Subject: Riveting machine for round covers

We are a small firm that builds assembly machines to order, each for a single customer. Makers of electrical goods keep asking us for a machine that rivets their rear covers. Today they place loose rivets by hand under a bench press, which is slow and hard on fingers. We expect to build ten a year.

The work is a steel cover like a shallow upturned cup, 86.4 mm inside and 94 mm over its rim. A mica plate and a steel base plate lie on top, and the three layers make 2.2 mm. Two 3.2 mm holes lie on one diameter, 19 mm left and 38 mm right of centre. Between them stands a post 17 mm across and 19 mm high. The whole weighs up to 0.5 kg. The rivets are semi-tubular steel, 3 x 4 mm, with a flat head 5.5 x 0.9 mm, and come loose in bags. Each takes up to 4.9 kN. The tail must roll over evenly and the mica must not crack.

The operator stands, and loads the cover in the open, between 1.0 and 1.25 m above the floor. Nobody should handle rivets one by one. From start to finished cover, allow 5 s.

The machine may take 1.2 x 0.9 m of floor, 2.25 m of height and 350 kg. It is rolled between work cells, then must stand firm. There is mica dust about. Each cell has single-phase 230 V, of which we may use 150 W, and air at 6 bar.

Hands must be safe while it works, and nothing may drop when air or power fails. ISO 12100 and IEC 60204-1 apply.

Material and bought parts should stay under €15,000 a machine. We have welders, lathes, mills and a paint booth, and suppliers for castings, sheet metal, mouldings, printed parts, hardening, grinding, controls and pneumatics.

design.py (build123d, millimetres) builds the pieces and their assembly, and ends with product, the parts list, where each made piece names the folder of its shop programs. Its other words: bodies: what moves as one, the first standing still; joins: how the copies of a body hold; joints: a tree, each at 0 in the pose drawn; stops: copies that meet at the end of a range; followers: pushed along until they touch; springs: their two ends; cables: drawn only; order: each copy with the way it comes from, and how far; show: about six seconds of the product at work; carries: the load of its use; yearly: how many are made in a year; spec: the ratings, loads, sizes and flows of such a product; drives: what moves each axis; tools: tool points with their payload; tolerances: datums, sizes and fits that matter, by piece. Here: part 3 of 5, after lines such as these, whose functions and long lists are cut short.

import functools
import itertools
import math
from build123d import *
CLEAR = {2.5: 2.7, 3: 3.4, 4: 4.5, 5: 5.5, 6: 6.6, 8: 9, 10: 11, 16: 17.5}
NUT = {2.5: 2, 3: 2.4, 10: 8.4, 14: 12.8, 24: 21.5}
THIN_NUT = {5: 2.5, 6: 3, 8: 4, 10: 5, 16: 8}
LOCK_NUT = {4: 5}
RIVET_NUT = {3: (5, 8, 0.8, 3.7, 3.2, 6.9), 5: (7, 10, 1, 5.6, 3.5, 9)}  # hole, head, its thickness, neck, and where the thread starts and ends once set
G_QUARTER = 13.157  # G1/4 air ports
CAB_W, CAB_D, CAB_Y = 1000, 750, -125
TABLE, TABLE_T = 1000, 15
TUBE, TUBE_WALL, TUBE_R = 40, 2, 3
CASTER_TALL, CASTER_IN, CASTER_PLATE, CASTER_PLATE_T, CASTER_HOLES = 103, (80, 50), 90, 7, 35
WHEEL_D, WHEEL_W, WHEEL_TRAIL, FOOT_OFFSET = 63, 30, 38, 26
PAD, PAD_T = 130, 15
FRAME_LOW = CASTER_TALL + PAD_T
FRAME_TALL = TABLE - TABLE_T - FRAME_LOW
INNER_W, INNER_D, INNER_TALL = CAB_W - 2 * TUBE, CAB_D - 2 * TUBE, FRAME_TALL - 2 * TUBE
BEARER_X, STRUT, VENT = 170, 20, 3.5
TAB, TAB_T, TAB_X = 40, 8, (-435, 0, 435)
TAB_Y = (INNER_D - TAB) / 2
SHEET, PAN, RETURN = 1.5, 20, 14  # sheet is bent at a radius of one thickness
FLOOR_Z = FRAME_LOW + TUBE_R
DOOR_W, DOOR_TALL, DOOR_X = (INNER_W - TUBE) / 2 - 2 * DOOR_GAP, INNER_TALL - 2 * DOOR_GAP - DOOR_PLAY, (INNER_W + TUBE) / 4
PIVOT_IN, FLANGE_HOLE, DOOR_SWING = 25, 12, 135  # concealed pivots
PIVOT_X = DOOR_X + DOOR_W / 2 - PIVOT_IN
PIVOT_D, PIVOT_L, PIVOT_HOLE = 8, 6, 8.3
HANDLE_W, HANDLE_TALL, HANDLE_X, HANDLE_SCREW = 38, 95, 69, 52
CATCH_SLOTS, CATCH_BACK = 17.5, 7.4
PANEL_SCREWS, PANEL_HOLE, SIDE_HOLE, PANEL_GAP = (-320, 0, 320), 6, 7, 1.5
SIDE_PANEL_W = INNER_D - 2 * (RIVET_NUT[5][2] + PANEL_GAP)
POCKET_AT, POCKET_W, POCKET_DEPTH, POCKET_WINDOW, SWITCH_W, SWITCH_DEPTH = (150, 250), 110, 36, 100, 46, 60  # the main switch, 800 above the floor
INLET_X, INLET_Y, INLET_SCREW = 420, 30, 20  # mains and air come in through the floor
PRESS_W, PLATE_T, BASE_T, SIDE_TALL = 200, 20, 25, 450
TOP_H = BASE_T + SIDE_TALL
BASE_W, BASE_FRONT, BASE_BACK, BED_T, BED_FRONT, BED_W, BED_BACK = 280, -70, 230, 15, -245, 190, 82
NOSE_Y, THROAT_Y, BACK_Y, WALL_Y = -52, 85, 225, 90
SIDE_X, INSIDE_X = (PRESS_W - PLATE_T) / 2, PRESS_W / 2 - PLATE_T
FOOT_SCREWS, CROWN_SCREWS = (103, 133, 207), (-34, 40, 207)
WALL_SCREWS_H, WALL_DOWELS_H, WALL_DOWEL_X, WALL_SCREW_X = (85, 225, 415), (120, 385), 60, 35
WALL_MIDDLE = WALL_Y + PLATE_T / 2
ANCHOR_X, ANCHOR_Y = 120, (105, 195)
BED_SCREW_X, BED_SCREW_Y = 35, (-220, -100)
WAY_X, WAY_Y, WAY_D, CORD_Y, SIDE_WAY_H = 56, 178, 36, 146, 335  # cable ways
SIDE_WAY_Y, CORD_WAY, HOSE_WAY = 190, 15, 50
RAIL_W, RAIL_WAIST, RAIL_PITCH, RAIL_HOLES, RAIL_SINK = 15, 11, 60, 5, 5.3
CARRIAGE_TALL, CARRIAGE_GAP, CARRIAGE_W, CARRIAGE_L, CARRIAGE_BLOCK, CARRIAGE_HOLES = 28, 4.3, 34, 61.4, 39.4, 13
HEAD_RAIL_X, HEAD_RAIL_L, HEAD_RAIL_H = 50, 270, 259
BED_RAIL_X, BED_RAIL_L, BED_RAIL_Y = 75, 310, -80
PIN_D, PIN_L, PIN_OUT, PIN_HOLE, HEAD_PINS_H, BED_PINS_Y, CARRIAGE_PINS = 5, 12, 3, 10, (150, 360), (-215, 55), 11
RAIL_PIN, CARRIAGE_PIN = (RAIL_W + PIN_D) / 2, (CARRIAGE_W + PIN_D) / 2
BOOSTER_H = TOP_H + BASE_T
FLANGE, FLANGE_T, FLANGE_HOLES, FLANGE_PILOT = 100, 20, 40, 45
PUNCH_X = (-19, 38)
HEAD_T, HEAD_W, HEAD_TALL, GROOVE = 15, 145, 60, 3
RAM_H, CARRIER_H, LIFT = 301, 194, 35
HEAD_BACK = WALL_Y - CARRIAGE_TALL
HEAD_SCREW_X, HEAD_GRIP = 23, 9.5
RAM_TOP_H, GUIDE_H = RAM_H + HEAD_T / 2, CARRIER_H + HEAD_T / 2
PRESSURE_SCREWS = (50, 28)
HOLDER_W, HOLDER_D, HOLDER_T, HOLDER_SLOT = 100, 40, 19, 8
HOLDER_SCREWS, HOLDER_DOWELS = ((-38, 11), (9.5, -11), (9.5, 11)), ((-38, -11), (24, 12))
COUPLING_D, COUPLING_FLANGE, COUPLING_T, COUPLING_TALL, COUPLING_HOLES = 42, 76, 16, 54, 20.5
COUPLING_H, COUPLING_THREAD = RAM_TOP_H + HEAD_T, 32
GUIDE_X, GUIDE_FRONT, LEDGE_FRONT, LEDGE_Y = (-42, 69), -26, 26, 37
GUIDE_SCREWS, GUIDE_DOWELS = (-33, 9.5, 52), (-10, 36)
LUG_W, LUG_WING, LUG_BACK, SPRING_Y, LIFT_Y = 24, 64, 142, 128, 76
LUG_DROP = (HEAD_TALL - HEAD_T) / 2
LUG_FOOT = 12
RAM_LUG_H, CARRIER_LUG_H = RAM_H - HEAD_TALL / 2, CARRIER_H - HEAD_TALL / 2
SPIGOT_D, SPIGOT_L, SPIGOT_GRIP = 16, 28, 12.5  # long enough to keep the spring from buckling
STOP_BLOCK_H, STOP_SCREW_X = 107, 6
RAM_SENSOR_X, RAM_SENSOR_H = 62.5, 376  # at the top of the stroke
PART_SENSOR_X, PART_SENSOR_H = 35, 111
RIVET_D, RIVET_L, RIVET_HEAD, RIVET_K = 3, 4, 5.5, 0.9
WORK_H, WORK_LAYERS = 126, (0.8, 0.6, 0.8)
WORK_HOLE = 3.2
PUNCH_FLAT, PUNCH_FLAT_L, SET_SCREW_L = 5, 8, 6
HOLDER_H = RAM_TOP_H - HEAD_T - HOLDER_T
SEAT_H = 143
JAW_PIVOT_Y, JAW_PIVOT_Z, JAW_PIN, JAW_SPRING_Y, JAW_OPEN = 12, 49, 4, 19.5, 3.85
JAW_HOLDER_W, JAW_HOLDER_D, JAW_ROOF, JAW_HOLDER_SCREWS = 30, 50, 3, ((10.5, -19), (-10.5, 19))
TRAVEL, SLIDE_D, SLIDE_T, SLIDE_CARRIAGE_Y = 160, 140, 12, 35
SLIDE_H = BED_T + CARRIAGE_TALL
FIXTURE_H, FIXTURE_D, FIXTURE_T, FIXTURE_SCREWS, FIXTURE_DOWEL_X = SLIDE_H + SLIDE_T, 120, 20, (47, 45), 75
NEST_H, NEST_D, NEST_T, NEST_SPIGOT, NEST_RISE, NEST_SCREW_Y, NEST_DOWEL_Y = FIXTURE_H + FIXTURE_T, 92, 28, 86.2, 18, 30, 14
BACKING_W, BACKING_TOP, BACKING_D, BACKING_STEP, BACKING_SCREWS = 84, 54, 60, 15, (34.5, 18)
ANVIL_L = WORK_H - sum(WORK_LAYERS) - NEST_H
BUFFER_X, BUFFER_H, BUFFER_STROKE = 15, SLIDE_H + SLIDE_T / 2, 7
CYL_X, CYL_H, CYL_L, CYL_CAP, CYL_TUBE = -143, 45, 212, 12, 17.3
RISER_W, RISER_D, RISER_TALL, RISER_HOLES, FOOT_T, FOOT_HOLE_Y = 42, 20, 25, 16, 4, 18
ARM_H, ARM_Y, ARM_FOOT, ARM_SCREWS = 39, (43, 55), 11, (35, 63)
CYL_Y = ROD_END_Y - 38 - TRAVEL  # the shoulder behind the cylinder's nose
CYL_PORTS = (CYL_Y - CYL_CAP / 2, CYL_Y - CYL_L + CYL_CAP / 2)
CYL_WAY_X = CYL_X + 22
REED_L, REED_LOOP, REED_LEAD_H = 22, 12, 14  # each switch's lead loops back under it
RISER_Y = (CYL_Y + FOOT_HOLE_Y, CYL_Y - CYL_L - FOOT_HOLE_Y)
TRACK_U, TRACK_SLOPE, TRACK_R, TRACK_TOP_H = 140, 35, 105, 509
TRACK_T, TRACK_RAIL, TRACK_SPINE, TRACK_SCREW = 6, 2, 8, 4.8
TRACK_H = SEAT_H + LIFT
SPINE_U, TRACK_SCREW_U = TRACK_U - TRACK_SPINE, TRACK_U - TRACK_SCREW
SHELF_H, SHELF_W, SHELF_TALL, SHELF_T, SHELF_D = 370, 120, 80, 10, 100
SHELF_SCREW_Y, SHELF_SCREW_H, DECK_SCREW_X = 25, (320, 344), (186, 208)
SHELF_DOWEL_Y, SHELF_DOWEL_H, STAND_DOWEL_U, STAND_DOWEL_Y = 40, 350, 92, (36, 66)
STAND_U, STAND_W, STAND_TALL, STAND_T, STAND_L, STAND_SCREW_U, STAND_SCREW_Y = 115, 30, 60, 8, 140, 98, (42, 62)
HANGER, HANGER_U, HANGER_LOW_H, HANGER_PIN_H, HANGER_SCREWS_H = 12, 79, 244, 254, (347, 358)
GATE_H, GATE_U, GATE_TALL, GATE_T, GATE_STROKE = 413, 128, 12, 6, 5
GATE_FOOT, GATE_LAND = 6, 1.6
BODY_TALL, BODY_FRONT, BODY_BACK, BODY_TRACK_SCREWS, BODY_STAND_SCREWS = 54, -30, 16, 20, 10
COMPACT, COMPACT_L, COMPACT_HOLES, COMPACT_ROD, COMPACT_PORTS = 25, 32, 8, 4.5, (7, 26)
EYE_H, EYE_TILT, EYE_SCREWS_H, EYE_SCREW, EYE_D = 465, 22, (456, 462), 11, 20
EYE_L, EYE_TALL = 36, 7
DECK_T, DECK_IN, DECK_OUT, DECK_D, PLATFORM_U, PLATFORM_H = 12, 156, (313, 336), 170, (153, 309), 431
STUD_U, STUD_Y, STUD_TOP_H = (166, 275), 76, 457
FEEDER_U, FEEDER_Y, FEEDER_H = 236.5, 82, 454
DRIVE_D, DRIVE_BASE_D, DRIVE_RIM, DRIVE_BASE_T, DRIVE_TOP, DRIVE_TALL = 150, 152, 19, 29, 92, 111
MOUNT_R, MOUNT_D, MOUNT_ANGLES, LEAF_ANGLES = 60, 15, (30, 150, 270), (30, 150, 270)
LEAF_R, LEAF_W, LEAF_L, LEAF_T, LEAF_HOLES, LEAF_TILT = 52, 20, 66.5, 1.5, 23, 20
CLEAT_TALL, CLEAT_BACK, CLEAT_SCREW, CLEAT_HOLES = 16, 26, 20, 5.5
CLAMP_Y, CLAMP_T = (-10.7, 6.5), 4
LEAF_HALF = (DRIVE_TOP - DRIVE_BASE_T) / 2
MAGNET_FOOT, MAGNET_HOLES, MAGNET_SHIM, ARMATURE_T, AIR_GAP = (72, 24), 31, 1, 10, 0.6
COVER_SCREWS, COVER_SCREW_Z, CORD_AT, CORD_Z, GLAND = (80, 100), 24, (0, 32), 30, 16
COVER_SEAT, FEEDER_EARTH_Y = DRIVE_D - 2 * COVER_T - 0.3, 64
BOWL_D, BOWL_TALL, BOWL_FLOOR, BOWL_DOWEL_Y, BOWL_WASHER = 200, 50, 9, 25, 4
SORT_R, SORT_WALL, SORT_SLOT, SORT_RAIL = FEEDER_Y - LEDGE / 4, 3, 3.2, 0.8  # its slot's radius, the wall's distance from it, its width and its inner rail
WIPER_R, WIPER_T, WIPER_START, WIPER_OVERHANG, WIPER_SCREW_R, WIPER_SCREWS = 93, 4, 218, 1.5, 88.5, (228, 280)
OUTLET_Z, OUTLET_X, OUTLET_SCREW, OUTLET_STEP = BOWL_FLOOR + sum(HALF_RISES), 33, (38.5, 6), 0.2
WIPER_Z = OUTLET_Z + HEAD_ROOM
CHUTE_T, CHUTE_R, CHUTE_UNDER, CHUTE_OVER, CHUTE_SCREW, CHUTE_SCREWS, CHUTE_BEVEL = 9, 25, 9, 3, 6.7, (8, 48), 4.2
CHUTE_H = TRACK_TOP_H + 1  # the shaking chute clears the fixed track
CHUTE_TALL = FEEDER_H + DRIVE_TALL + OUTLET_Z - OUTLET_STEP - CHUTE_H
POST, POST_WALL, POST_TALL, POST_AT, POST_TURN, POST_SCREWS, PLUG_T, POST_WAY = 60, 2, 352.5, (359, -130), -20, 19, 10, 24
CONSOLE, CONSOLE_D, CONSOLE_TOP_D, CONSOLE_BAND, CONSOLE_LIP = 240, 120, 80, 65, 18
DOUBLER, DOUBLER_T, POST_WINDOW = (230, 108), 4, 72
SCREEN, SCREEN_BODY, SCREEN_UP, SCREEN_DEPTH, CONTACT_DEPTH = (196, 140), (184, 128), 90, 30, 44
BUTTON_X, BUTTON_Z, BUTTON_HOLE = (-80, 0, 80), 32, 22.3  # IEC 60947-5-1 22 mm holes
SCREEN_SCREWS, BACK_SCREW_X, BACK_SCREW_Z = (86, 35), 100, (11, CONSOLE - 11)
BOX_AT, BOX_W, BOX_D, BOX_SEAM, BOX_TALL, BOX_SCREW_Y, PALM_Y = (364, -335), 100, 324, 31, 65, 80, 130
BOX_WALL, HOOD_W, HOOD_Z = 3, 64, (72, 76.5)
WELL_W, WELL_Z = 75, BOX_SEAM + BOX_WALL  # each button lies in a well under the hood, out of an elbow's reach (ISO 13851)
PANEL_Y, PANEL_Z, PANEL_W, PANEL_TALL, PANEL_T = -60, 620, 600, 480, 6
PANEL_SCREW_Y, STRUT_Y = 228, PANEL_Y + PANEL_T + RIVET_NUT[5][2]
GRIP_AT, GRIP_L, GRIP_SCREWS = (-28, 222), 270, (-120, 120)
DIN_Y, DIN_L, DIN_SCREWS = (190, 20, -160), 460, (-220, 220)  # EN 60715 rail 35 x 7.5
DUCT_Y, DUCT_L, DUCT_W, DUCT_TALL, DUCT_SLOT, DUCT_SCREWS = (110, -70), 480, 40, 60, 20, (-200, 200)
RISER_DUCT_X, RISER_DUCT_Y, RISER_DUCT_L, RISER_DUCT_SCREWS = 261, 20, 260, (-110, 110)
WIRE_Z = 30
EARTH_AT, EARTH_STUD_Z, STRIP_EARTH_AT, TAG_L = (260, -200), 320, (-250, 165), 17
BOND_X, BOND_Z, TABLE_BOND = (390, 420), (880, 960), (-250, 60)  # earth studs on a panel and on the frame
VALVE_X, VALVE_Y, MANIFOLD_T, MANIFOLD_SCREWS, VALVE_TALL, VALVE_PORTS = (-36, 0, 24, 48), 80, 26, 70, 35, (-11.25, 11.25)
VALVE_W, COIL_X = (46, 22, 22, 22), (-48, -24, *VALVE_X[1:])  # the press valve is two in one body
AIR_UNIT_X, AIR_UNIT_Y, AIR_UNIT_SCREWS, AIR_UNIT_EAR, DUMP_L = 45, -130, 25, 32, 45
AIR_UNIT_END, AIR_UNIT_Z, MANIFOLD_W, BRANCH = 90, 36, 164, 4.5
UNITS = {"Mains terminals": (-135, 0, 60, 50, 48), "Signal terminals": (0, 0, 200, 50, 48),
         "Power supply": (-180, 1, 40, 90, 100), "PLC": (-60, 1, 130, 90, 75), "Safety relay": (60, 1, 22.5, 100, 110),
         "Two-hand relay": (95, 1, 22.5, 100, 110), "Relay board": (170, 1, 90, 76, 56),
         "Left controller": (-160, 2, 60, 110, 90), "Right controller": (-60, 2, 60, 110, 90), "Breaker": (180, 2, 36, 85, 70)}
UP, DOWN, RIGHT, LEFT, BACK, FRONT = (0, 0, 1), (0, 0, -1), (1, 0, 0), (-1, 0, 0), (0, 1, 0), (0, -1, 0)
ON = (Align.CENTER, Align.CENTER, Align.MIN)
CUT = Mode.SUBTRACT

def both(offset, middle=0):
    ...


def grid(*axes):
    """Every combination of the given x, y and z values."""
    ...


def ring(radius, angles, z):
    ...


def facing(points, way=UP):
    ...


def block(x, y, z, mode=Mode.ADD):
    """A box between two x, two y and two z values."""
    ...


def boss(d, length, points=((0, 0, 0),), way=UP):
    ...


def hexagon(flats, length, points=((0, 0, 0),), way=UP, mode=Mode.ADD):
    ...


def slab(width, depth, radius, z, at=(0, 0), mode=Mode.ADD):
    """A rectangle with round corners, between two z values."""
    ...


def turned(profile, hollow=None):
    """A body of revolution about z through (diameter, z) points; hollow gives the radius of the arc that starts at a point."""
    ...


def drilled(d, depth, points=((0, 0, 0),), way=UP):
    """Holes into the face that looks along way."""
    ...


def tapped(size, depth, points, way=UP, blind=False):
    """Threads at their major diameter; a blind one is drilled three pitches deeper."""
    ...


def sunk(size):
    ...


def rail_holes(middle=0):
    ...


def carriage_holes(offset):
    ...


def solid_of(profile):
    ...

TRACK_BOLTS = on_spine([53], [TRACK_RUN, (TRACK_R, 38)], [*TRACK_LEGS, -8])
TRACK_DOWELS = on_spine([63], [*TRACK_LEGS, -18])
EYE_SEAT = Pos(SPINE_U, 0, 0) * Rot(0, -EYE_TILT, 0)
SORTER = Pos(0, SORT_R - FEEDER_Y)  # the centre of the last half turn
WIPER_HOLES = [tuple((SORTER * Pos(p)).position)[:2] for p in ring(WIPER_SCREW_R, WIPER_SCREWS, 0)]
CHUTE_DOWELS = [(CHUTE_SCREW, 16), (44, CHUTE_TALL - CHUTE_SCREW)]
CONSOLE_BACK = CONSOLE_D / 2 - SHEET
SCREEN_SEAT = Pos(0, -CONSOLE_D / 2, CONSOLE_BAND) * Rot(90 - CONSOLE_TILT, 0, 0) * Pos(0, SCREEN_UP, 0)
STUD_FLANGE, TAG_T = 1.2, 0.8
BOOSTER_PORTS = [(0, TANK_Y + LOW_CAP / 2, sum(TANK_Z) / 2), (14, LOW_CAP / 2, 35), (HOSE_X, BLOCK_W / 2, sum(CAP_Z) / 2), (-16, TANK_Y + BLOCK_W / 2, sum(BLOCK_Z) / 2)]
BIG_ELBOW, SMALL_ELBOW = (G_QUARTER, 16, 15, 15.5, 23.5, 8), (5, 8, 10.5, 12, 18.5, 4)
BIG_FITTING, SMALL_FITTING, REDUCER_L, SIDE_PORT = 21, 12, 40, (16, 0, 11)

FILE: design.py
def make_shock_absorber():
    with BuildPart() as body:
        boss(10, 50, [(0, 0, 4)])
        drilled(3.1, 6, [(0, 0, 4)], DOWN)
        drilled(6.1, BUFFER_STROKE + 4, [(0, 0, 10)], DOWN)
    return body.part


def make_absorber_plunger():
    piston = 10 + BUFFER_STROKE
    with BuildPart() as plunger:
        turned(solid_of([(8, 0), (8, 3.5), (3, 3.5), (3, piston), (6, piston), (6, piston + 4)]))
    return plunger.part


def make_gate_cylinder():
    """The rear face is the origin, and the ports face -y."""
    with BuildPart() as body:
        slab(COMPACT, COMPACT, 2.5, (0, COMPACT_L))
        drilled(3.3, COMPACT_L, grid(both(COMPACT_HOLES), both(COMPACT_HOLES), COMPACT_L))
        drilled(12, 10 + GATE_STROKE, [(0, 0, 8)], DOWN)
        drilled(6.1, 10, [(0, 0, COMPACT_L)])
        tapped(5, 4.5, grid(0, -COMPACT / 2, COMPACT_PORTS), FRONT)
    return body.part


def make_gate_rod():
    end = COMPACT_L + COMPACT_ROD
    with BuildPart() as rod:
        turned(solid_of([(11.9, 8), (11.9, 18), (6, 18), (6, end)]))
        tapped(3, 8, [(0, 0, end)])
    return rod.part


def make_feeder_magnet():
    top = DRIVE_TOP - DRIVE_BASE_T - MAGNET_SHIM - ARMATURE_T - AIR_GAP
    with BuildPart() as magnet:
        slab(*MAGNET_FOOT, 3, (0, 4))
        block(both(24), both(11), (0, top))
        for x in both(12):
            block(both(4, x), both(11), (top - 4, top), CUT)
        slab(33, 40, 6, (14, top - 4))  # coil on the middle leg
        block(both(8), (18, CORD_AT[1] + 6), (CORD_Z, CORD_Z + 14))  # its terminal box
        drilled(CLEAR[4], 4, grid(both(MAGNET_HOLES), 0, 4))
    return magnet.part


def make_feeder_armature():
    with BuildPart() as armature:
        slab(72, 22, 3, (-4, 0))
        block(both(24), both(11), (-ARMATURE_T, 0))
        drilled(CLEAR[4], 4, grid(both(MAGNET_HOLES), 0, 0))
    return armature.part


MOUNT_TALL = FEEDER_H - PLATFORM_H - DECK_T


def make_feeder_foot():
    with BuildPart() as foot:
        turned(solid_of([(MOUNT_D, -MOUNT_TALL), (MOUNT_D, 0), (4, 0), (4, 10)]))
        tapped(4, 5.5, [(0, 0, -MOUNT_TALL)], DOWN)
    return foot.part


# ---------------------------------------------------------------- bought: air

def elbow(thread, flats, body, rise, reach, bore):
    """The hexagon seats on z = 0, and the tube goes in from +x."""
    with BuildPart() as fitting:
        boss(thread, 4 if thread == 5 else 7, way=DOWN)
        hexagon(flats, 4)
        boss(0.7 * body, rise)
        boss(body, reach + body / 2, [(-body / 2, 0, rise)], RIGHT)
        drilled(bore + 0.1, 15, [(reach, 0, rise)], RIGHT)
    return fitting.part


def make_ram_flow_control():
    with BuildPart() as fitting:
        add(elbow(*BIG_ELBOW))
        boss(6, 22, [(0, 0, BIG_ELBOW[3])])  # needle, lock nut and knob
        boss(12, 4, grid(0, 0, (26, 34)))
    return fitting.part


def push_in(thread, flats, tall, bore, outlets=(0,)):
    with BuildPart() as fitting:
        boss(thread, 4 if thread == 5 else 7, way=DOWN)
        hexagon(flats, 5)
        boss(bore + 4.5, tall - 2, grid(outlets, 0, 2))
        drilled(bore + 0.1, tall - 3, grid(outlets, 0, tall))
    return fitting.part


def side_ported(flats, tall):
    """A fitting for 8 mm hose, with a port for the 4 mm pilot tube toward +x."""
    with BuildPart() as fitting:
        add(push_in(G_QUARTER, flats, tall, 8))
        boss(8, SIDE_PORT[0] - 4.5, [SIDE_PORT], LEFT)
        drilled(4.1, SIDE_PORT[0], [SIDE_PORT], RIGHT)
    return fitting.part


def make_slide_reducer():
    """It keeps the slide's push gentle, and lets the exhaust back freely."""
    with BuildPart() as fitting:
        boss(G_QUARTER, 7, way=DOWN)
        hexagon(16, 5)
        boss(20, REDUCER_L - 14, [(0, 0, 5)])
        boss(8.5, 9, [(0, 0, REDUCER_L - 9)])
        drilled(4.1, 8, [(0, 0, REDUCER_L)])
    return fitting.part


def make_valve_manifold():
    with BuildPart() as manifold:
        block(both(MANIFOLD_W / 2), both(30), (0, MANIFOLD_T))
        for x, width in zip(VALVE_X, VALVE_W):
            block(both(width / 2, x), both(33.5), (MANIFOLD_T, MANIFOLD_T + VALVE_TALL))
        tapped(G_QUARTER, 10, grid(VALVE_X, VALVE_PORTS, MANIFOLD_T + VALVE_TALL))
        for way in (LEFT, RIGHT):  # supply and common exhaust
            tapped(G_QUARTER, 9, [(way[0] * MANIFOLD_W / 2, 0, MANIFOLD_T / 2)], way)
        drilled(CLEAR[4], MANIFOLD_T, grid(both(MANIFOLD_SCREWS), 0, MANIFOLD_T))
    return manifold.part


def make_valve_coil():
    with BuildPart() as solenoid:
        block(both(11), (33.5, 76), (3, 32))
        block(both(10), (50, 76), (32, 58))  # its keyed plug
        boss(13, 7, [(0, 76, 17)], BACK)
    return solenoid.part


def make_exhaust_cleaner():
    """On an elbow in the manifold's exhaust port, it hangs toward -y and keeps the oil mist in its cup."""
    with BuildPart() as cleaner:
        boss(G_QUARTER, 7, way=DOWN)
        hexagon(17, 34)
        block((-30, 8), both(9), (18, 40))
        boss(44, 85, [(-16, -6, 32)], FRONT)
        fillet(cleaner.edges().group_by(Axis.Y)[0], 10)
        boss(8, 10, [(-16, -91, 32)], FRONT)  # drain cock
    return cleaner.part


def make_dump_valve():
    """Air flows along z. Without current it shuts the supply and vents all that lies behind it."""
    with BuildPart() as valve:
        boss(G_QUARTER, 7, way=DOWN)
        hexagon(17, 5)
        slab(40, 36, 3, (5, DUMP_L))
        block(both(15), (18, 58), both(11, 25))  # coil and spool sensor
        boss(18, 34, [(0, -18, 25)], FRONT)  # silencer
        tapped(G_QUARTER, 10, [(0, 0, DUMP_L)])
    return valve.part


def make_air_unit():
    """From +x: lockable dump valve, filter-regulator with gauge, lubricator, pressure switch."""
    with BuildPart() as unit:
        slab(70, 56, 4, (0, 2), (0, 12))
        block(both(14), both(14), (0, 20))
        boss(22, 2 * AIR_UNIT_END, [(-AIR_UNIT_END, 0, AIR_UNIT_Z)], RIGHT)
        for x, width in ((46, 40), (0, 40), (-44, 40), (-77, 18)):
            block(both(width / 2, x), both(18), both(20, AIR_UNIT_Z))
        boss(36, 72, grid((0, -44), -18, AIR_UNIT_Z), FRONT)
        fillet(unit.edges().group_by(Axis.Y)[0], 12)
        for x, d, tall in ((46, 26, 24), (0, 30, 48), (-44, 18, 28), (-77, 16, 40)):
            boss(d, tall, [(x, 18, AIR_UNIT_Z)], BACK)
        boss(39, 20, [(0, 0, AIR_UNIT_Z + 20)])
        for way in (LEFT, RIGHT):
            tapped(G_QUARTER, 10, [(way[0] * AIR_UNIT_END, 0, AIR_UNIT_Z)], way)
        drilled(CLEAR[4], 2, grid(both(AIR_UNIT_SCREWS), AIR_UNIT_EAR, 2))
    return unit.part


# ---------------------------------------------------------------- bought: sensors and controls

def barrel_sensor(size, length):
    with BuildPart() as sensor:
        turned(solid_of([(size - 0.6, 0), (size, 0.3), (size, length - 5), (size - 1, length - 5), (size - 1, length)]))
    return sensor.part


def make_track_sensor():
    with BuildPart() as sensor:
        block((-21, -1), both(4), (0, EYE_TALL))
        boss(5, EYE_L - 21, [(-21, 0, EYE_TALL / 2)], LEFT)
        drilled(CLEAR[3], EYE_TALL, [(-EYE_SCREW, 0, EYE_TALL)])
    return sensor.part


def make_reed_switch():
    """On a clip that snaps over the cylinder's barrel."""
    with BuildPart() as switch:
        boss(CYL_TUBE + 2, 8, [(0, 0, -4)])
        block(both(3), (8, 15), both(REED_L / 2))
        drilled(CYL_TUBE, REED_L, [(0, 0, REED_L / 2)])
        block(both(CYL_TUBE), (-CYL_TUBE, -3), both(4), CUT)
    return switch.part


def make_touch_screen():
    with BuildPart() as screen:
        slab(*SCREEN, 2, (0, 5))
        slab(*SCREEN_BODY, 2, (-SCREEN_DEPTH, 0))
        tapped(3, 6, grid(both(SCREEN_SCREWS[0]), both(SCREEN_SCREWS[1]), -SCREEN_DEPTH), DOWN)
    return screen.part

def make_screen_clamp():
    edge = SCREEN_BODY[0] / 2
    with BuildPart() as clamp:
        block((edge + 0.5, edge + 5), both(45), (-SCREEN_DEPTH, -SHEET))
        block((SCREEN_SCREWS[0] - 5, edge + 5), both(45), (-SCREEN_DEPTH - 2, -SCREEN_DEPTH))
        drilled(CLEAR[3], 2, grid(SCREEN_SCREWS[0], both(SCREEN_SCREWS[1]), -SCREEN_DEPTH))
    return clamp.part


def make_push_button():
    with BuildPart() as button:
        turned(solid_of([(22, -14), (22, 0), (27, 0), (27, 7), (24, 9), (21, 9), (21, 8)]))
    return button.part


def make_stop_button():
    with BuildPart() as button:
        turned(solid_of([(22, -14), (22, 0), (27, 0), (27, 9), (18, 9), (18, 15), (30, 15), (30, 26)]))
        fillet(button.edges().sort_by(Axis.Z)[-1], 6)
    return button.part


def make_contact_block():
    """Ring nut and contacts behind a panel button."""
    with BuildPart() as contacts:
        boss(29, 16, [(0, 0, -SHEET)], DOWN)
        slab(29, 36, 2, (-CONTACT_DEPTH, -15))
        tapped(22, 13, [(0, 0, -SHEET)])
    return contacts.part


def make_main_switch():
    with BuildPart() as handle:
        boss(22, 14, way=DOWN)
        slab(64, 64, 4, (0, 5))
        boss(52, 18)
        slab(48, 12, 4, (18, 32))
        drilled(8, 12, [(16, 6, 25)], BACK)  # for a padlock
    return handle.part


def make_switch_contacts():
    with BuildPart() as contacts:
        boss(30, 16, [(0, 0, -SHEET)], DOWN)
        slab(SWITCH_W, SWITCH_W, 4, (-SWITCH_DEPTH, -15))
        tapped(22, 13, [(0, 0, -SHEET)])
    return contacts.part


def make_switch_box():
    with BuildPart() as box:
        slab(BOX_W, BOX_D, 4, (0, BOX_SEAM))
        slab(BOX_W - 2 * BOX_WALL, BOX_D - 2 * BOX_WALL, 2, (BOX_WALL, BOX_SEAM), mode=CUT)
        drilled(CLEAR[5], BOX_WALL, grid(0, both(BOX_SCREW_Y), BOX_WALL))
        drilled(POST_WAY, BOX_WALL, way=DOWN)
    return box.part


def make_switch_box_lid():
    """A well at each end, open to both sides for the fingers; the block between them is the barrier."""
    end = BOX_D / 2 - BOX_WALL
    with BuildPart() as lid:
        slab(BOX_W, BOX_D, 4, (BOX_SEAM, BOX_TALL))
        block(both(HOOD_W / 2 - 2), both(BOX_D / 2), (BOX_TALL, HOOD_Z[0]))
        for side in (-1, 1):
            block(both(BOX_W / 2), (side * (end - WELL_W), side * end), (WELL_Z, HOOD_Z[0]), CUT)
        slab(BOX_W - 2 * BOX_WALL, 2 * (end - WELL_W - BOX_WALL), 2, (BOX_SEAM, BOX_TALL - BOX_WALL), mode=CUT)
        drilled(BUTTON_HOLE, BOX_WALL, grid(0, both(PALM_Y), WELL_Z))
    return lid.part


def make_button_hood():
    with BuildPart() as hood:
        slab(HOOD_W, BOX_D, 2, HOOD_Z)
        chamfer(hood.edges().group_by(Axis.Z)[-1], 1.5)
    return hood.part


def make_palm_button():
    with BuildPart() as button:
        turned(solid_of([(22, -26), (22, 0), (28, 0), (28, 3), (18, 3), (18, 7), (30, 7), (30, 10), (27, 11.5)]))
    return button.part


def make_din_rail():
    with BuildPart() as rail:
        with BuildSketch(Plane.YZ):
            Polygon((0, 0), (13.5, 0), (13.5, 6.5), (17.5, 6.5), (17.5, 7.5), (12.5, 7.5), (12.5, 1), (0, 1), align=None)
            mirror(about=Plane.YZ)
        extrude(amount=DIN_L / 2, both=True)
        drilled(CLEAR[4], 1, grid(DIN_SCREWS, 0, 1))
    return rail.part


def duct(length, screws):
    with BuildPart() as trough:
        Box(length, DUCT_W, DUCT_TALL, align=ON)
        block(both(length / 2), both(DUCT_W / 2 - 1.5), (2, DUCT_TALL), CUT)
        with Locations((0, 0, 12)):
            with GridLocations(DUCT_SLOT, 1, length // DUCT_SLOT - 1, 1):
                Box(10, DUCT_W, DUCT_TALL, align=ON, mode=CUT)
        drilled(CLEAR[4], 2, grid(screws, 0, 2))
    return trough.part


def duct_lid(length):
    with BuildPart() as lid:
        block(both(length / 2), both(DUCT_W / 2 + 1), (DUCT_TALL - 5, DUCT_TALL + 1.5))
        Box(length, DUCT_W, DUCT_TALL, align=ON, mode=CUT)
    return lid.part


def din_case(name, pitch):
    """A stepped case that snaps on the rail, with a row of screw terminals above and below."""
    width, tall, depth = UNITS[name][2:]
    count = int(width // pitch)
    terminals = [pitch * (k - (count - 1) / 2) for k in range(count)]
    block(both(width / 2), both(tall / 2), (4, 42))
    block(both(width / 2), both(tall / 2 - 14), (42, depth))
    block(both(width / 2), both(17), (4, 7.5), CUT)
    block(both(width / 2), both(17.55), (6.45, 7.5), CUT)
    drilled(4, 4, grid(terminals, both(tall / 2 - 7), 42))
    return terminals, depth


def terminal_strip(name):
    with BuildPart() as strip:
        terminals, depth = din_case(name, 6.2)
        with Locations(*grid([x + 3.1 for x in terminals[:-1]], 0, depth)):
            Box(0.6, 30, 4, mode=CUT)
    return strip.part


def make_power_supply():
    with BuildPart() as supply:
        din_case("Power supply", 7.5)
        with Locations(*grid(0, both(31), list(range(52, 96, 7)))):
            Box(28, 2, 3, mode=CUT)
    return supply.part


def make_plc():
    with BuildPart() as plc:
        terminals, depth = din_case("PLC", 6.5)
        boss(2.5, 0.6, grid(terminals[4:], 20, depth) + grid(terminals[8:], -20, depth))
        block((-58, -42), both(7), (depth - 10, depth), CUT)
    return plc.part


def make_safety_relay():
    with BuildPart() as relay:
        _, depth = din_case("Safety relay", 5.5)
        boss(3, 0.6, grid(0, (-8, 0, 8), depth))
    return relay.part


def make_two_hand_relay():
    with BuildPart() as relay:
        _, depth = din_case("Two-hand relay", 5.5)
        boss(3, 0.6, grid(both(4), both(6), depth))
    return relay.part


def make_relay_board():
    with BuildPart() as board:
        _, depth = din_case("Relay board", 5.5)
        with Locations((0, 0, 42)):
            with GridLocations(11, 1, 7, 1):
                Box(2, 60, depth, align=ON, mode=CUT)
    return board.part


def make_feeder_controller():
    with BuildPart() as controller:
        _, depth = din_case("Left controller", 7.5)
        boss(20, 14, [(0, -14, depth)])
        block(both(18), (12, 30), (depth - 1, depth), CUT)
    return controller.part


def make_breaker():
    with BuildPart() as breaker:
        _, depth = din_case("Breaker", 18)
        block(both(15), (0, 7), (depth, depth + 9))
    return breaker.part


def grommet(hole, length):
    with BuildPart() as bush:
        turned([(hole - 4, -length), (hole - 1, -length), (hole + 0.6, 2 - length), (hole + 0.6, 0), (hole + 4, 0), (hole + 4, 1.5), (hole - 2, 1.5), (hole - 4, 0.5)])
    return bush.part


def make_cable_gland():
    with BuildPart() as gland:
        turned(solid_of([(GLAND, -6), (GLAND, 5), (15, 5), (15, 8), (17.5, 8), (17.5, 17), (13, 21)]))
        hexagon(18, 5, grid(0, 0, (0, 8)))
        drilled(6.2, 27, [(0, 0, 21)])
    return gland.part


def make_cable_clamp():
    """Two lined bars that grip every cable from the table just above its terminal."""
    with BuildPart() as clamp:
        block(both(GRIP_L / 2), (-5, 18), (0, 2))
        block(both(GRIP_L / 2), (6, 18), (0, WIRE_Z + 10))
        block(both(GRIP_L / 2 - 4), (6, 18), both(3, WIRE_Z), CUT)
        drilled(CLEAR[4], 2, grid(GRIP_SCREWS, 0, 2))
    return clamp.part


def make_earth_tag():
    with BuildPart() as tag:
        boss(9, TAG_T)
        block(both(2), (-10, 0), (0, TAG_T))
        boss(5, 9, [(0, -TAG_L, 2.5)], BACK)
        drilled(4.3, TAG_T, way=DOWN)
    return tag.part


# ---------------------------------------------------------------- the work

def make_rear_cover():
    """Its underside, which lies on the anvils, is z = 0."""
    t, rim = WORK_LAYERS[0], NEST_T + 0.3 - ANVIL_L
    with BuildPart() as cover:
        turned([(0, 0), (86.4, 0), (86.4, rim), (94, rim), (94, rim + 7), (88, rim + 7), (88, t - 1), (86, t), (0, t)])
        drilled(WORK_HOLE, t, grid(PUNCH_X, 0, t))
    return cover.part


def make_mica_plate():
    with BuildPart() as plate:
        boss(85, WORK_LAYERS[1])
        drilled(WORK_HOLE, WORK_LAYERS[1], grid(PUNCH_X, 0, 0), DOWN)
    return plate.part


def make_base_plate():
    with BuildPart() as plate:
        boss(85, WORK_LAYERS[2])
        boss(10, 13, [(15, 0, 0)])
        boss(17, 7, [(15, 0, 13)])
        drilled(WORK_HOLE, WORK_LAYERS[2], grid(PUNCH_X, 0, 0), DOWN)
    return plate.part


def make_rivet():
    with BuildPart() as rivet:
        turned(solid_of([(RIVET_D, -RIVET_L), (RIVET_D, 0), (RIVET_HEAD, 0), (RIVET_HEAD, RIVET_K)]))
        drilled(2.1, 2.8, [(0, 0, -RIVET_L)], DOWN)
    return rivet.part


# ---------------------------------------------------------------- places

ON_TABLE = Pos(0, 0, TABLE)
UPRIGHT = Rot(90, 0, 0)
SIDES = (0, 1)  # left, right


def level(h, x=0, y=0):
    return Pos(x, y, TABLE + h)


def frame(origin, x_dir, z_dir):
    return Plane(origin, x_dir, z_dir).location


def within(frames, places):
    return [f * p for f in (frames if isinstance(frames, list) else [frames]) for p in (places if isinstance(places, list) else [places])]


def at(points, way=UP, frames=ON_TABLE):
    return within(frames, facing(points, way))


def feed_x(side, u):
    return PUNCH_X[side] + (2 * side - 1) * u


def on_both_feeds(points, way=UP):
    """Places from (u, y, h); a way along x points outward."""
    return [p for s in SIDES for p in at([(feed_x(s, u), y, h) for u, y, h in points], (way[0] * (2 * s - 1), *way[1:]))]


CENTRE = Pos(0, CAB_Y, FRAME_LOW + FRAME_TALL / 2)
CORNERS, TURNS = ((-1, -1), (1, -1), (1, 1), (-1, 1)), [Rot(0, 0, 0), Rot(0, 180, 0), Rot(0, 0, 180), Rot(180, 0, 0)]
QUARTERS = within(CENTRE, TURNS)
HALVES = QUARTERS[::2]
EDGE_X, EDGE_Y, EDGE_Z = (CAB_W - TUBE) / 2, (CAB_D - TUBE) / 2, (FRAME_TALL - TUBE) / 2
PADS = [Pos(x * CAB_W / 2, CAB_Y + y * CAB_D / 2, CASTER_TALL + PAD_T / 2) * turn for (x, y), turn in zip(CORNERS, TURNS)]
CASTERS = [Pos(p) for p in grid(both(CAB_W / 2 - CASTER_IN[0]), both(CAB_D / 2 - CASTER_IN[1], CAB_Y), 0)]
WHEELS = at([(0, -WHEEL_TRAIL, WHEEL_D / 2)], RIGHT, CASTERS)
DOORS = within(QUARTERS, Pos(-DOOR_X, -CAB_D / 2, 0) * Rot(-90, 0, 0))
HANDLES = within(DOORS, Pos(DOOR_X - HANDLE_X, 0, 0))
CATCHES = within(QUARTERS, frame((-TUBE / 2 - RIVET_NUT[3][2], PAN - CAB_D / 2, 0), UP, LEFT))
HINGES = [Pos((q * Pos(-PIVOT_X, FLANGE_HOLE - CAB_D / 2, 0)).position) for q in QUARTERS]
PIVOTS = at([(0, 0, -INNER_TALL / 2)], UP, HINGES) + at([(0, 0, INNER_TALL / 2)], DOWN, HINGES)
PIVOT_SEATS = within(PIVOTS, Pos(0, 0, RIVET_NUT[5][2]))
SIDE_PANELS = within(HALVES, frame((-CAB_W / 2, 0, 0), BACK, RIGHT))
PANEL_FLANGES = [p for panel in SIDE_PANELS for w in (LEFT, RIGHT) for p in at(grid(-w[0] * SIDE_PANEL_W / 2, PANEL_SCREWS, FLANGE_HOLE), w, panel)]
POCKET = SIDE_PANELS[1] * Pos(*POCKET_AT, SHEET + POCKET_DEPTH) * Rot(0, 180, 0)
MAIN_SWITCH = POCKET * Pos(0, 0, SHEET)
MAINS_INLET, AIR_INLET = (Pos(x, INLET_Y, FLOOR_Z) * Rot(180, 0, 0) for x in (INLET_X, -INLET_X))

WALL_BACK = WALL_Y + PLATE_T
BOOSTER = level(BOOSTER_H)
HEADS = [level(h, y=HEAD_BACK) * UPRIGHT for h in (CARRIER_H, RAM_H)]
FEEDS = [level(0, PUNCH_X[0]) * Rot(0, 0, 180), level(0, PUNCH_X[1])]
NOZZLES = within(FEEDS, Pos(0, 0, SEAT_H) * UPRIGHT)
TRACKS = within(FEEDS, Pos(0, 0, TRACK_H) * UPRIGHT)
CHUTES = within(FEEDS, Pos(TRACK_U, 0, CHUTE_H) * UPRIGHT)
SHELVES = within([Pos(0, FEEDER_Y) * Rot(0, 0, 180), Pos(0, FEEDER_Y)], level(SHELF_H, PRESS_W / 2))
GATES = [level(GATE_H, PUNCH_X[0]) * Rot(0, 180, 0), level(GATE_H, PUNCH_X[1])]
GATE_CYLINDERS = [ON_TABLE * frame((feed_x(s, GATE_U), BODY_FRONT - COMPACT_L, GATE_H), LEFT, BACK) for s in SIDES]
EYES = within(FEEDS, Pos(0, 0, EYE_H))
FEEDERS = [level(FEEDER_H, feed_x(s, FEEDER_U), FEEDER_Y) for s in SIDES]
BOWLS = within(FEEDERS, Pos(0, 0, DRIVE_TALL))
WIPERS = [BOWLS[0] * Pos(0, 0, WIPER_Z), BOWLS[1] * Pos(0, 0, WIPER_Z + WIPER_T) * Rot(0, 180, 0)]
RIVETS = [bowl * SORTER * Pos(hand * x, y, z) for bowl, hand in zip(BOWLS, (1, -1)) for x, y, z in ring(SORT_R, (198, 203, 208), OUTLET_Z)]
LOW_CLEATS = [FEEDERS[s] * Rot(0, 0, a) * Pos(LEAF_R, 0, DRIVE_BASE_T + LEAF_HALF) * Rot(0, 0, 180 * (1 - s)) for s in SIDES for a in LEAF_ANGLES]
HIGH_CLEATS = within(LOW_CLEATS, Rot(180, 0, 0))
LEAF = Rot(90 - LEAF_TILT, 0, 0) * Pos(0, 0, -LEAF_T / 2)
LEAF_CLAMP = LEAF * Pos(0, -LEAF_HOLES, LEAF_T)
CYLINDER = ON_TABLE * frame((CYL_X, CYL_Y, CYL_H), UP, BACK)
FEET = within(CYLINDER, [Pos(0, 0, 0), Pos(0, 0, -CYL_L) * Rot(180, 0, 0)])
REED_Y = both(-TRAVEL / 2, CYL_Y - CYL_L / 2)  # over the piston's middle at each end of the stroke
COLUMN = level(0, *POST_AT) * Rot(0, 0, POST_TURN)
HOUSING = COLUMN * Pos(0, 0, POST_TALL - SHEET)
BUTTONS = [HOUSING * Pos(x, -CONSOLE_D / 2, BUTTON_Z) * UPRIGHT for x in BUTTON_X]
SWITCH_BOX = level(0, *BOX_AT)
PANEL = frame((0, PANEL_Y, PANEL_Z), RIGHT, FRONT)
PANEL_BACK = frame((0, PANEL_Y + PANEL_T, PANEL_Z), LEFT, BACK)
MANIFOLD, AIR_UNIT = PANEL_BACK * Pos(0, VALVE_Y), PANEL_BACK * Pos(AIR_UNIT_X, AIR_UNIT_Y)
COILS = [MANIFOLD * Pos(x, 0, MANIFOLD_T) for x in COIL_X] + [MANIFOLD * Pos(VALVE_X[2], 0, MANIFOLD_T) * Rot(0, 0, 180)]
DUMP_VALVE = AIR_UNIT * Pos(-AIR_UNIT_END, 0, AIR_UNIT_Z) * Rot(0, -90, 0)
OUTLETS = [[MANIFOLD * Pos(x, y, MANIFOLD_T + VALVE_TALL) for y in VALVE_PORTS] for x in VALVE_X]  # approach, gates, slide, power stroke
PILOT_TEE, CHECK_VALVE = OUTLETS[0][0] * Rot(0, 0, 180), BOOSTER * frame(BOOSTER_PORTS[1], UP, BACK)
AIR_PORTS = [*at([(AIR_UNIT_END, 0, AIR_UNIT_Z)], RIGHT, AIR_UNIT), DUMP_VALVE * Pos(0, 0, DUMP_L), *at([(-MANIFOLD_W / 2, 0, MANIFOLD_T / 2)], LEFT, MANIFOLD)]
DUCTS = [PANEL * Pos(0, y) for y in DUCT_Y]
RISER_DUCTS = [PANEL * Pos(x, RISER_DUCT_Y) * Rot(0, 0, 90) for x in both(RISER_DUCT_X)]
EARTHS = [PANEL * Pos(*EARTH_AT), PANEL * Pos(*STRIP_EARTH_AT) * Rot(0, 0, 90)]
FEEDER_EARTHS = within(FEEDERS, Pos(0, FEEDER_EARTH_Y, DRIVE_BASE_T))
GROMMETS = at(grid(both(WAY_X), WAY_Y, BASE_T)) + [p for way in (RIGHT, LEFT) for p in at([(-way[0] * INSIDE_X, SIDE_WAY_Y, SIDE_WAY_H)], way)]
POST_GROMMETS = at([(0, 0, -TABLE_T)], DOWN, [COLUMN, SWITCH_BOX]) + [HOUSING * Pos(0, 0, SHEET + DOUBLER_T)]
CORD_GROMMETS = at(grid(both(WAY_X), CORD_Y, BASE_T) + grid(CYL_WAY_X, CYL_PORTS, 0))
RIVET_NUTS = (PIVOTS + at(grid(FLANGE_HOLE - CAB_W / 2, -INNER_D / 2, PANEL_SCREWS), BACK, QUARTERS)
              + facing(grid(both(BEARER_X), STRUT_Y, both(PANEL_SCREW_Y, PANEL_Z)), FRONT))
CATCH_NUTS = at(grid(both(CATCH_SLOTS), CATCH_BACK, -RIVET_NUT[3][2]), UP, CATCHES)
CLINCH_NUTS = at(grid(0, both(INLET_SCREW), -SHEET), DOWN, MAINS_INLET) + at(grid(both(BACK_SCREW_X), CONSOLE_BACK - SHEET, BACK_SCREW_Z), FRONT, HOUSING)


def hanging(point, way):
    """A stud on an upright face, with its tag pointing down."""
    return frame(point, Vector(UP).cross(Vector(way)), way)


# Earth studs: a pair for the strap of each door, each side panel and the table, then the frame's own
EARTH_STUDS = [*[hanging((sx * x, CAB_Y + sy * y, z), (0, -sy, 0)) for sx, sy in CORNERS for x, y, z in zip(BOND_X, (CAB_D / 2 - SHEET, INNER_D / 2), BOND_Z)],
               *[hanging((sx * x, CAB_Y, z), (-sx, 0, 0)) for sx in (-1, 1) for x, z in zip((CAB_W / 2 - SHEET, INNER_W / 2), BOND_Z)],
               frame((*TABLE_BOND, TABLE - TABLE_T), RIGHT, DOWN), hanging((TABLE_BOND[0], CAB_Y + INNER_D / 2, BOND_Z[1]), FRONT),
               hanging((BEARER_X, STRUT_Y, EARTH_STUD_Z), FRONT)]
STUD_TAGS = within(EARTH_STUDS, Pos(0, 0, STUD_FLANGE))


def on_rail(name):
    return PANEL * Pos(UNITS[name][0], DIN_Y[UNITS[name][1]])


# What each set of screws, nuts and dowels fastens: its piece and its places
FIXINGS = {
    "casters": ("Button screw M8x20", at(grid(both(CASTER_HOLES), both(CASTER_HOLES), CASTER_TALL - CASTER_PLATE_T), DOWN, CASTERS)),
    "low pivots": ("Lock button screw M5x16", within(PIVOT_SEATS[:4], Pos(0, 0, PIVOT_L))),
    "high pivots": ("Lock button screw M5x16", within(PIVOT_SEATS[4:], Pos(0, 0, PIVOT_L))),
    "side panels": ("Button screw M5x14", within(PANEL_FLANGES, Pos(0, 0, SHEET))),
    "handles": ("Button screw M3x6", at(grid(0, both(HANDLE_SCREW), 0), DOWN, HANDLES)),
    "catches": ("Button screw M3x12", at(grid(both(CATCH_SLOTS), CATCH_BACK, 3), UP, CATCHES)),
    "mains inlet": ("Button screw M3x8", at(grid(0, both(INLET_SCREW), 3), UP, MAINS_INLET)),
    "air inlet": ("Thin nut M16x1.5", at([(0, 0, -SHEET)], DOWN, AIR_INLET)),
    "table": ("Cap screw M8x16", at(grid(TAB_X, both(TAB_Y, CAB_Y), -sunk(8)))),
    "anchors": ("Cap screw M16x40", at(grid(both(ANCHOR_X), ANCHOR_Y, BASE_T))),
    "bed": ("Cap screw M8x20", at(grid(both(BED_SCREW_X), BED_SCREW_Y, BED_T - sunk(8)))),
    "foot dowels": ("Dowel 8x24", at(grid(both(WALL_DOWEL_X), WALL_MIDDLE, BASE_T + 12), DOWN)),
    "wall dowels": ("Dowel 8x24", [p for w in (LEFT, RIGHT) for p in at(grid(w[0] * (INSIDE_X - 12), WALL_MIDDLE, WALL_DOWELS_H), w)]),
    "side plates": ("Cap screw M10x30", at(grid(both(SIDE_X), FOOT_SCREWS, sunk(10)), DOWN)),
    "rear plate": ("Cap screw M8x25", [p for w in (LEFT, RIGHT) for p in at(grid(w[0] * (PRESS_W / 2 - sunk(8)), WALL_MIDDLE, WALL_SCREWS_H), w)]),
    "crown dowels": ("Dowel 8x24", at(grid(both(WALL_DOWEL_X), WALL_MIDDLE, TOP_H - 12))),
    "top plate": ("Cap screw M10x30", at(grid(both(SIDE_X), CROWN_SCREWS, BOOSTER_H - sunk(10)))),
    "booster": ("Cap screw M10x30", at(grid(both(FLANGE_HOLES), both(FLANGE_HOLES), TOP_H + sunk(10)), DOWN)),
    "rear plate foot": ("Cap screw M10x30", at(grid(both(WALL_SCREW_X), WALL_MIDDLE, sunk(10)), DOWN)),
    "head rails": ("Cap screw M4x16", at(grid(both(HEAD_RAIL_X), WALL_Y - RAIL_W + RAIL_SINK, rail_holes(HEAD_RAIL_H)), FRONT)),
    "bed rails": ("Cap screw M4x16", at(grid(both(BED_RAIL_X), rail_holes(BED_RAIL_Y), BED_T + RAIL_W - RAIL_SINK))),
    "head rail pins": ("Dowel 5x12", at(grid(-HEAD_RAIL_X - RAIL_PIN, WALL_Y + PIN_L - PIN_OUT, HEAD_PINS_H), FRONT)),
    "bed rail pins": ("Dowel 5x12", at(grid(RAIL_PIN - BED_RAIL_X, BED_PINS_Y, BED_T + PIN_OUT - PIN_L))),
    "head pins": ("Dowel 5x12", at(grid(CARRIAGE_PIN - HEAD_RAIL_X, both(CARRIAGE_PINS), PIN_L - PIN_OUT), DOWN, HEADS)),
    "slide pins": ("Dowel 5x12", at(grid(CARRIAGE_PIN - BED_RAIL_X, both(SLIDE_CARRIAGE_Y), SLIDE_H - PIN_OUT))),
    "groove dowels": ("Dowel 5x20", within(HEADS, Pos(0, 0, HEAD_T - GROOVE - 10))),
    "stop block": ("Cap screw M5x20", at(grid(both(STOP_SCREW_X), WALL_Y + sunk(5), STOP_BLOCK_H + HEAD_T / 2), FRONT)),
    "carrier stop": ("Nut M10", at([(0, SPRING_Y, STOP_BLOCK_H + HEAD_T)])),
    "slide stop": ("Thin nut M8x1", at([(-BUFFER_X, WALL_BACK, BUFFER_H)], BACK)),
    "absorber": ("Thin nut M10x1", at([(BUFFER_X, WALL_BACK, BUFFER_H)], BACK)),
    "part sensors": ("Thin nut M8x1", at(grid(both(PART_SENSOR_X), WALL_BACK, PART_SENSOR_H), BACK)),
    "ram sensor": ("Thin nut M5x0.5", at([(RAM_SENSOR_X, WALL_BACK, RAM_SENSOR_H)], BACK)),
    "backing block": ("Cap screw M6x20", at(grid(both(BACKING_SCREWS[0]), both(BACKING_SCREWS[1]), BED_T + BACKING_STEP - sunk(6)))),
    "carrier carriages": ("Cap screw M4x14", at(grid(carriage_holes(HEAD_RAIL_X), both(CARRIAGE_HOLES), HEAD_GRIP), UP, HEADS[0])),
    "ram carriages": ("Cap screw M4x14", at(grid(carriage_holes(HEAD_RAIL_X), both(CARRIAGE_HOLES), HEAD_GRIP), UP, HEADS[1])),
    "carrier bar": ("Cap screw M6x16", at(grid(both(HEAD_SCREW_X), 0, sunk(6)), DOWN, HEADS[0])),
    "ram plate": ("Cap screw M6x16", at(grid(both(HEAD_SCREW_X), 0, sunk(6)), DOWN, HEADS[1])),
    "carrier lug": ("Cap screw M6x25", at(grid(both(HEAD_SCREW_X), -LUG_DROP, -LUG_FOOT), DOWN, HEADS[0])),
    "ram lug": ("Cap screw M6x25", at(grid(both(HEAD_SCREW_X), -LUG_DROP, -LUG_FOOT), DOWN, HEADS[1])),
    "spigot": ("Cap screw M5x20", at([(0, SPRING_Y, CARRIER_LUG_H + HEAD_T + SPIGOT_GRIP)])),
    "lift nut": ("Thin nut M8", at([(0, LIFT_Y, CARRIER_LUG_H + HEAD_T)])),
    "guide dowels": ("Dowel 5x20", at(grid(GUIDE_DOWELS, LEDGE_Y, GUIDE_H - 10))),
    "guide plate": ("Cap screw M6x20", at(grid(GUIDE_SCREWS, LEDGE_Y, GUIDE_H + HEAD_T - sunk(6)))),
    "jaw holders": ("Lock screw M4x25", at([(x + dx, dy, GUIDE_H + HEAD_T - sunk(4)) for x in PUNCH_X for dx, dy in JAW_HOLDER_SCREWS])),
    "jaw pins": ("Dowel 4x30", on_both_feeds(grid(-JAW_HOLDER_W / 2, both(JAW_PIVOT_Y), SEAT_H + JAW_PIVOT_Z), RIGHT)),
    "spring seat": ("Nut M14", at([(0, SPRING_Y, RAM_LUG_H - NUT[14])])),
    "preload": ("Nut M14", at([(0, SPRING_Y, RAM_LUG_H + HEAD_T)])),
    "punch holder": ("Cap screw M6x20", at([(*p, HOLDER_H + sunk(6)) for p in HOLDER_SCREWS], DOWN)),
    "holder dowels": ("Dowel 5x20", at([(*p, HOLDER_H + HOLDER_T - 10) for p in HOLDER_DOWELS])),
    "punches": ("Set screw M6x6", on_both_feeds([(PUNCH_FLAT + SET_SCREW_L, 0, HOLDER_H + HOLDER_T / 2)], RIGHT)),
    "pressure plate": ("Cap screw M6x20", at(grid(*map(both, PRESSURE_SCREWS), COUPLING_H - sunk(6)))),
    "ram nut": ("Nut M24x2", [level(COUPLING_H + COUPLING_TALL)]),
    "slide carriages": ("Cap screw M4x12", at(grid(carriage_holes(BED_RAIL_X), carriage_holes(SLIDE_CARRIAGE_Y), FIXTURE_H - sunk(4)))),
    "fixture dowels": ("Dowel 5x20", at(grid(both(FIXTURE_DOWEL_X), 0, FIXTURE_H - 10))),
    "fixture": ("Cap screw M6x25", at(grid(both(FIXTURE_SCREWS[0]), both(FIXTURE_SCREWS[1]), NEST_H - sunk(6)))),
    "nest dowels": ("Dowel 5x20", at(grid(0, both(NEST_DOWEL_Y), NEST_H - 10))),
    "nest": ("Cap screw M6x50", at(grid(0, both(NEST_SCREW_Y), NEST_H + NEST_T + NEST_RISE - sunk(6)))),
    "arm": ("Cap screw M5x20", at(grid(-PRESS_W / 2 - ARM_FOOT, ARM_SCREWS, BUFFER_H), LEFT)),
    "rod nut": ("Thin nut M6", at([(CYL_X, ARM_Y[0] - 30 - THIN_NUT[6], CYL_H)], BACK)),
    "cylinder": ("Thin nut M16x1.5", within(FEET, Pos(0, 0, FOOT_T))),
    "cylinder feet": ("Cap screw M5x40", at(grid(both(RISER_HOLES, CYL_X), RISER_Y, RISER_TALL + FOOT_T))),
    "shelves": ("Button screw M6x20", at(grid(SHELF_T, both(SHELF_SCREW_Y), [h - SHELF_H for h in SHELF_SCREW_H]), RIGHT, SHELVES)),
    "shelf dowels": ("Dowel 4x30", at(grid(-PLATE_T, both(SHELF_DOWEL_Y), SHELF_DOWEL_H - SHELF_H), RIGHT, SHELVES)),
    "decks": ("Cap screw M6x16", at(grid([x - PRESS_W / 2 for x in DECK_SCREW_X], both(SHELF_SCREW_Y), DECK_T - sunk(6)), UP, SHELVES)),
    "stands": ("Button screw M5x16", on_both_feeds(grid(STAND_SCREW_U, STAND_SCREW_Y, SHELF_H + STAND_T))),
    "stand dowels": ("Dowel 3x12", on_both_feeds(grid(STAND_DOWEL_U, STAND_DOWEL_Y, SHELF_H - 6))),

    "brackets": ("Button screw M5x14", on_both_feeds(grid(STAND_SCREW_U, [-y for y in STAND_SCREW_Y], SHELF_H + STAND_T))),
    "hangers": ("Cap screw M4x12", on_both_feeds(grid(HANGER_U - HANGER / 2 + sunk(4), -STAND_SCREW_Y[1], HANGER_SCREWS_H), LEFT)),
    "escapement bodies": ("Button screw M5x16", on_both_feeds(grid(STAND_U - STAND_T, 0, both(BODY_STAND_SCREWS, GATE_H)), LEFT)),
    "track halves": ("Lock screw M3x16", on_both_feeds([(u, -TRACK_T, TRACK_H + h) for u, h in TRACK_BOLTS], FRONT)),
    "track nuts": ("Nut M3", on_both_feeds([(u, TRACK_T, TRACK_H + h) for u, h in TRACK_BOLTS], BACK)),
    "track dowels": ("Dowel 3x12", at([(*p, -TRACK_T) for p in TRACK_DOWELS], UP, TRACKS)),
    "tracks": ("Lock screw M3x20", on_both_feeds(grid(TRACK_SCREW_U, -TRACK_T, both(BODY_TRACK_SCREWS, GATE_H)), FRONT)),
    "track ears": ("Cap screw M5x70", on_both_feeds([(HANGER_U, TRACK_T, HANGER_PIN_H)], BACK)),
    "sensor brackets": ("Lock screw M3x16", on_both_feeds(grid(TRACK_SCREW_U, TRACK_T, EYE_SCREWS_H), BACK)),
    "track sensors": ("Button screw M3x12", within(EYES, EYE_SEAT * Pos(-EYE_SCREW, 0, EYE_TALL))),
    "gates": ("Lock screw M3x12", within(GATE_CYLINDERS, Pos(0, 0, COMPACT_L + COMPACT_ROD + GATE_FOOT))),
    "gate cylinders": ("Lock screw M3x40", on_both_feeds(grid(GATE_U - COMPACT_HOLES, BODY_FRONT - COMPACT_L, both(COMPACT_HOLES, GATE_H)), FRONT)),
    "stud nuts": ("Thin nut M8", on_both_feeds(grid(STUD_U, both(STUD_Y, FEEDER_Y), SHELF_H + DECK_T))),
    "under platforms": ("Thin nut M8", on_both_feeds(grid(STUD_U, both(STUD_Y, FEEDER_Y), PLATFORM_H - THIN_NUT[8]))),
    "over platforms": ("Thin nut M8", on_both_feeds(grid(STUD_U, both(STUD_Y, FEEDER_Y), PLATFORM_H + DECK_T))),
    "feeder feet": ("Lock screw M4x12", at(ring(MOUNT_R, MOUNT_ANGLES, PLATFORM_H + sunk(4) - FEEDER_H), DOWN, FEEDERS)),
    "magnets": ("Lock screw M4x12", at(grid(both(MAGNET_HOLES), 0, DRIVE_BASE_T + MAGNET_SHIM + 4), UP, FEEDERS)),
    "armatures": ("Lock screw M4x12", at(grid(both(MAGNET_HOLES), 0, DRIVE_TOP - 4), DOWN, FEEDERS)),
    "low blocks": ("Lock screw M4x25", at(grid(both(CLEAT_HOLES), CLEAT_SCREW, CLEAT_TALL - LEAF_HALF), UP, LOW_CLEATS)),
    "high blocks": ("Lock screw M4x25", at(grid(both(CLEAT_HOLES), CLEAT_SCREW, CLEAT_TALL - LEAF_HALF), UP, HIGH_CLEATS)),
    "leaf feet": ("Lock screw M5x12", within(LOW_CLEATS, LEAF_CLAMP * Pos(0, 0, CLAMP_T))),
    "leaf heads": ("Lock screw M5x12", within(HIGH_CLEATS, LEAF_CLAMP * Pos(0, 0, CLAMP_T))),
    "feeder covers": ("Lock button screw M3x6", within(FEEDERS, [facing([p], (*p[:2], 0))[0] for p in ring(DRIVE_D / 2, COVER_SCREWS, COVER_SCREW_Z)])),
    "bowl dowels": ("Dowel 5x20", at(grid(0, both(BOWL_DOWEL_Y), BOWL_FLOOR), DOWN, BOWLS)),
    "bowls": ("Lock screw M8x25", within(BOWLS, Pos(0, 0, BOWL_FLOOR + BOWL_WASHER))),
    "wipers": ("Lock screw M3x12", [bowl * Pos(hand * x, y, WIPER_Z + WIPER_T) for bowl, hand in zip(BOWLS, (1, -1)) for x, y in WIPER_HOLES]),
    "chute dowels": ("Dowel 2.5x16", at([(*p, -8) for p in CHUTE_DOWELS], UP, CHUTES)),
    "chute halves": ("Lock screw M2.5x20", on_both_feeds(grid(TRACK_U + CHUTE_SCREW, -CHUTE_T, [CHUTE_H + h for h in CHUTE_SCREWS]), FRONT)),
    "chute nuts": ("Nut M2.5", on_both_feeds(grid(TRACK_U + CHUTE_SCREW, CHUTE_T, [CHUTE_H + h for h in CHUTE_SCREWS]), BACK)),
    "chutes": ("Lock screw M3x20", on_both_feeds(grid(FEEDER_U - OUTLET_SCREW[0], both(OUTLET_SCREW[1]), CHUTE_H + CHUTE_TALL + CHUTE_OVER))),
    "post": ("Cap screw M6x25", at(grid(both(POST_SCREWS), both(POST_SCREWS), -TABLE_T), DOWN, COLUMN)),
    "screen clamps": ("Button screw M3x6", at(grid(both(SCREEN_SCREWS[0]), both(SCREEN_SCREWS[1]), -SCREEN_DEPTH - 2), DOWN, HOUSING * SCREEN_SEAT)),
    "housing back": ("Button screw M3x6", at(grid(both(BACK_SCREW_X), CONSOLE_D / 2, BACK_SCREW_Z), BACK, HOUSING)),
    "switch box": ("Cap screw M5x12", at(grid(0, both(BOX_SCREW_Y), BOX_WALL), UP, SWITCH_BOX)),
    "control plate": ("Button screw M5x16", at(grid(both(BEARER_X), both(PANEL_SCREW_Y), 0), UP, PANEL)),
    "DIN rails": ("Button screw M4x8", at(grid(DIN_SCREWS, DIN_Y, 1), UP, PANEL)),
    "ducts": ("Button screw M4x8", at(grid(DUCT_SCREWS, 0, 2), UP, DUCTS) + at(grid(RISER_DUCT_SCREWS, 0, 2), UP, RISER_DUCTS)),
    "cable clamp": ("Button screw M4x8", at(grid(GRIP_SCREWS, 0, 2), UP, PANEL * Pos(*GRIP_AT))),
    "earths": ("Lock button screw M4x8", within(EARTHS, Pos(0, 0, TAG_T))),
    "feeder earths": ("Lock button screw M4x8", within(FEEDER_EARTHS, Pos(0, 0, TAG_T))),
    "earth studs": ("Lock nut M4", within(STUD_TAGS, Pos(0, 0, TAG_T))),
    "manifold": ("Cap screw M4x30", at(grid(both(MANIFOLD_SCREWS), 0, MANIFOLD_T), UP, MANIFOLD)),
    "air unit": ("Button screw M4x8", at(grid(both(AIR_UNIT_SCREWS), AIR_UNIT_EAR, 2), UP, AIR_UNIT)),
}
STANDARDS = {"Cap screw": "ISO4762 {}", "Button screw": "ISO7380 {}", "Lock screw": "ISO4762 {} with locking patch", "Lock button screw": "ISO7380 {} with locking patch",
             "Nut": "ISO4032 {}", "Thin nut": "ISO4035 {}", "Lock nut": "ISO10511 {}", "Dowel": "ISO2338 {}", "Set screw": "ISO4026 {}"}
NUTS = {"Nut": NUT, "Thin nut": THIN_NUT, "Lock nut": LOCK_NUT}
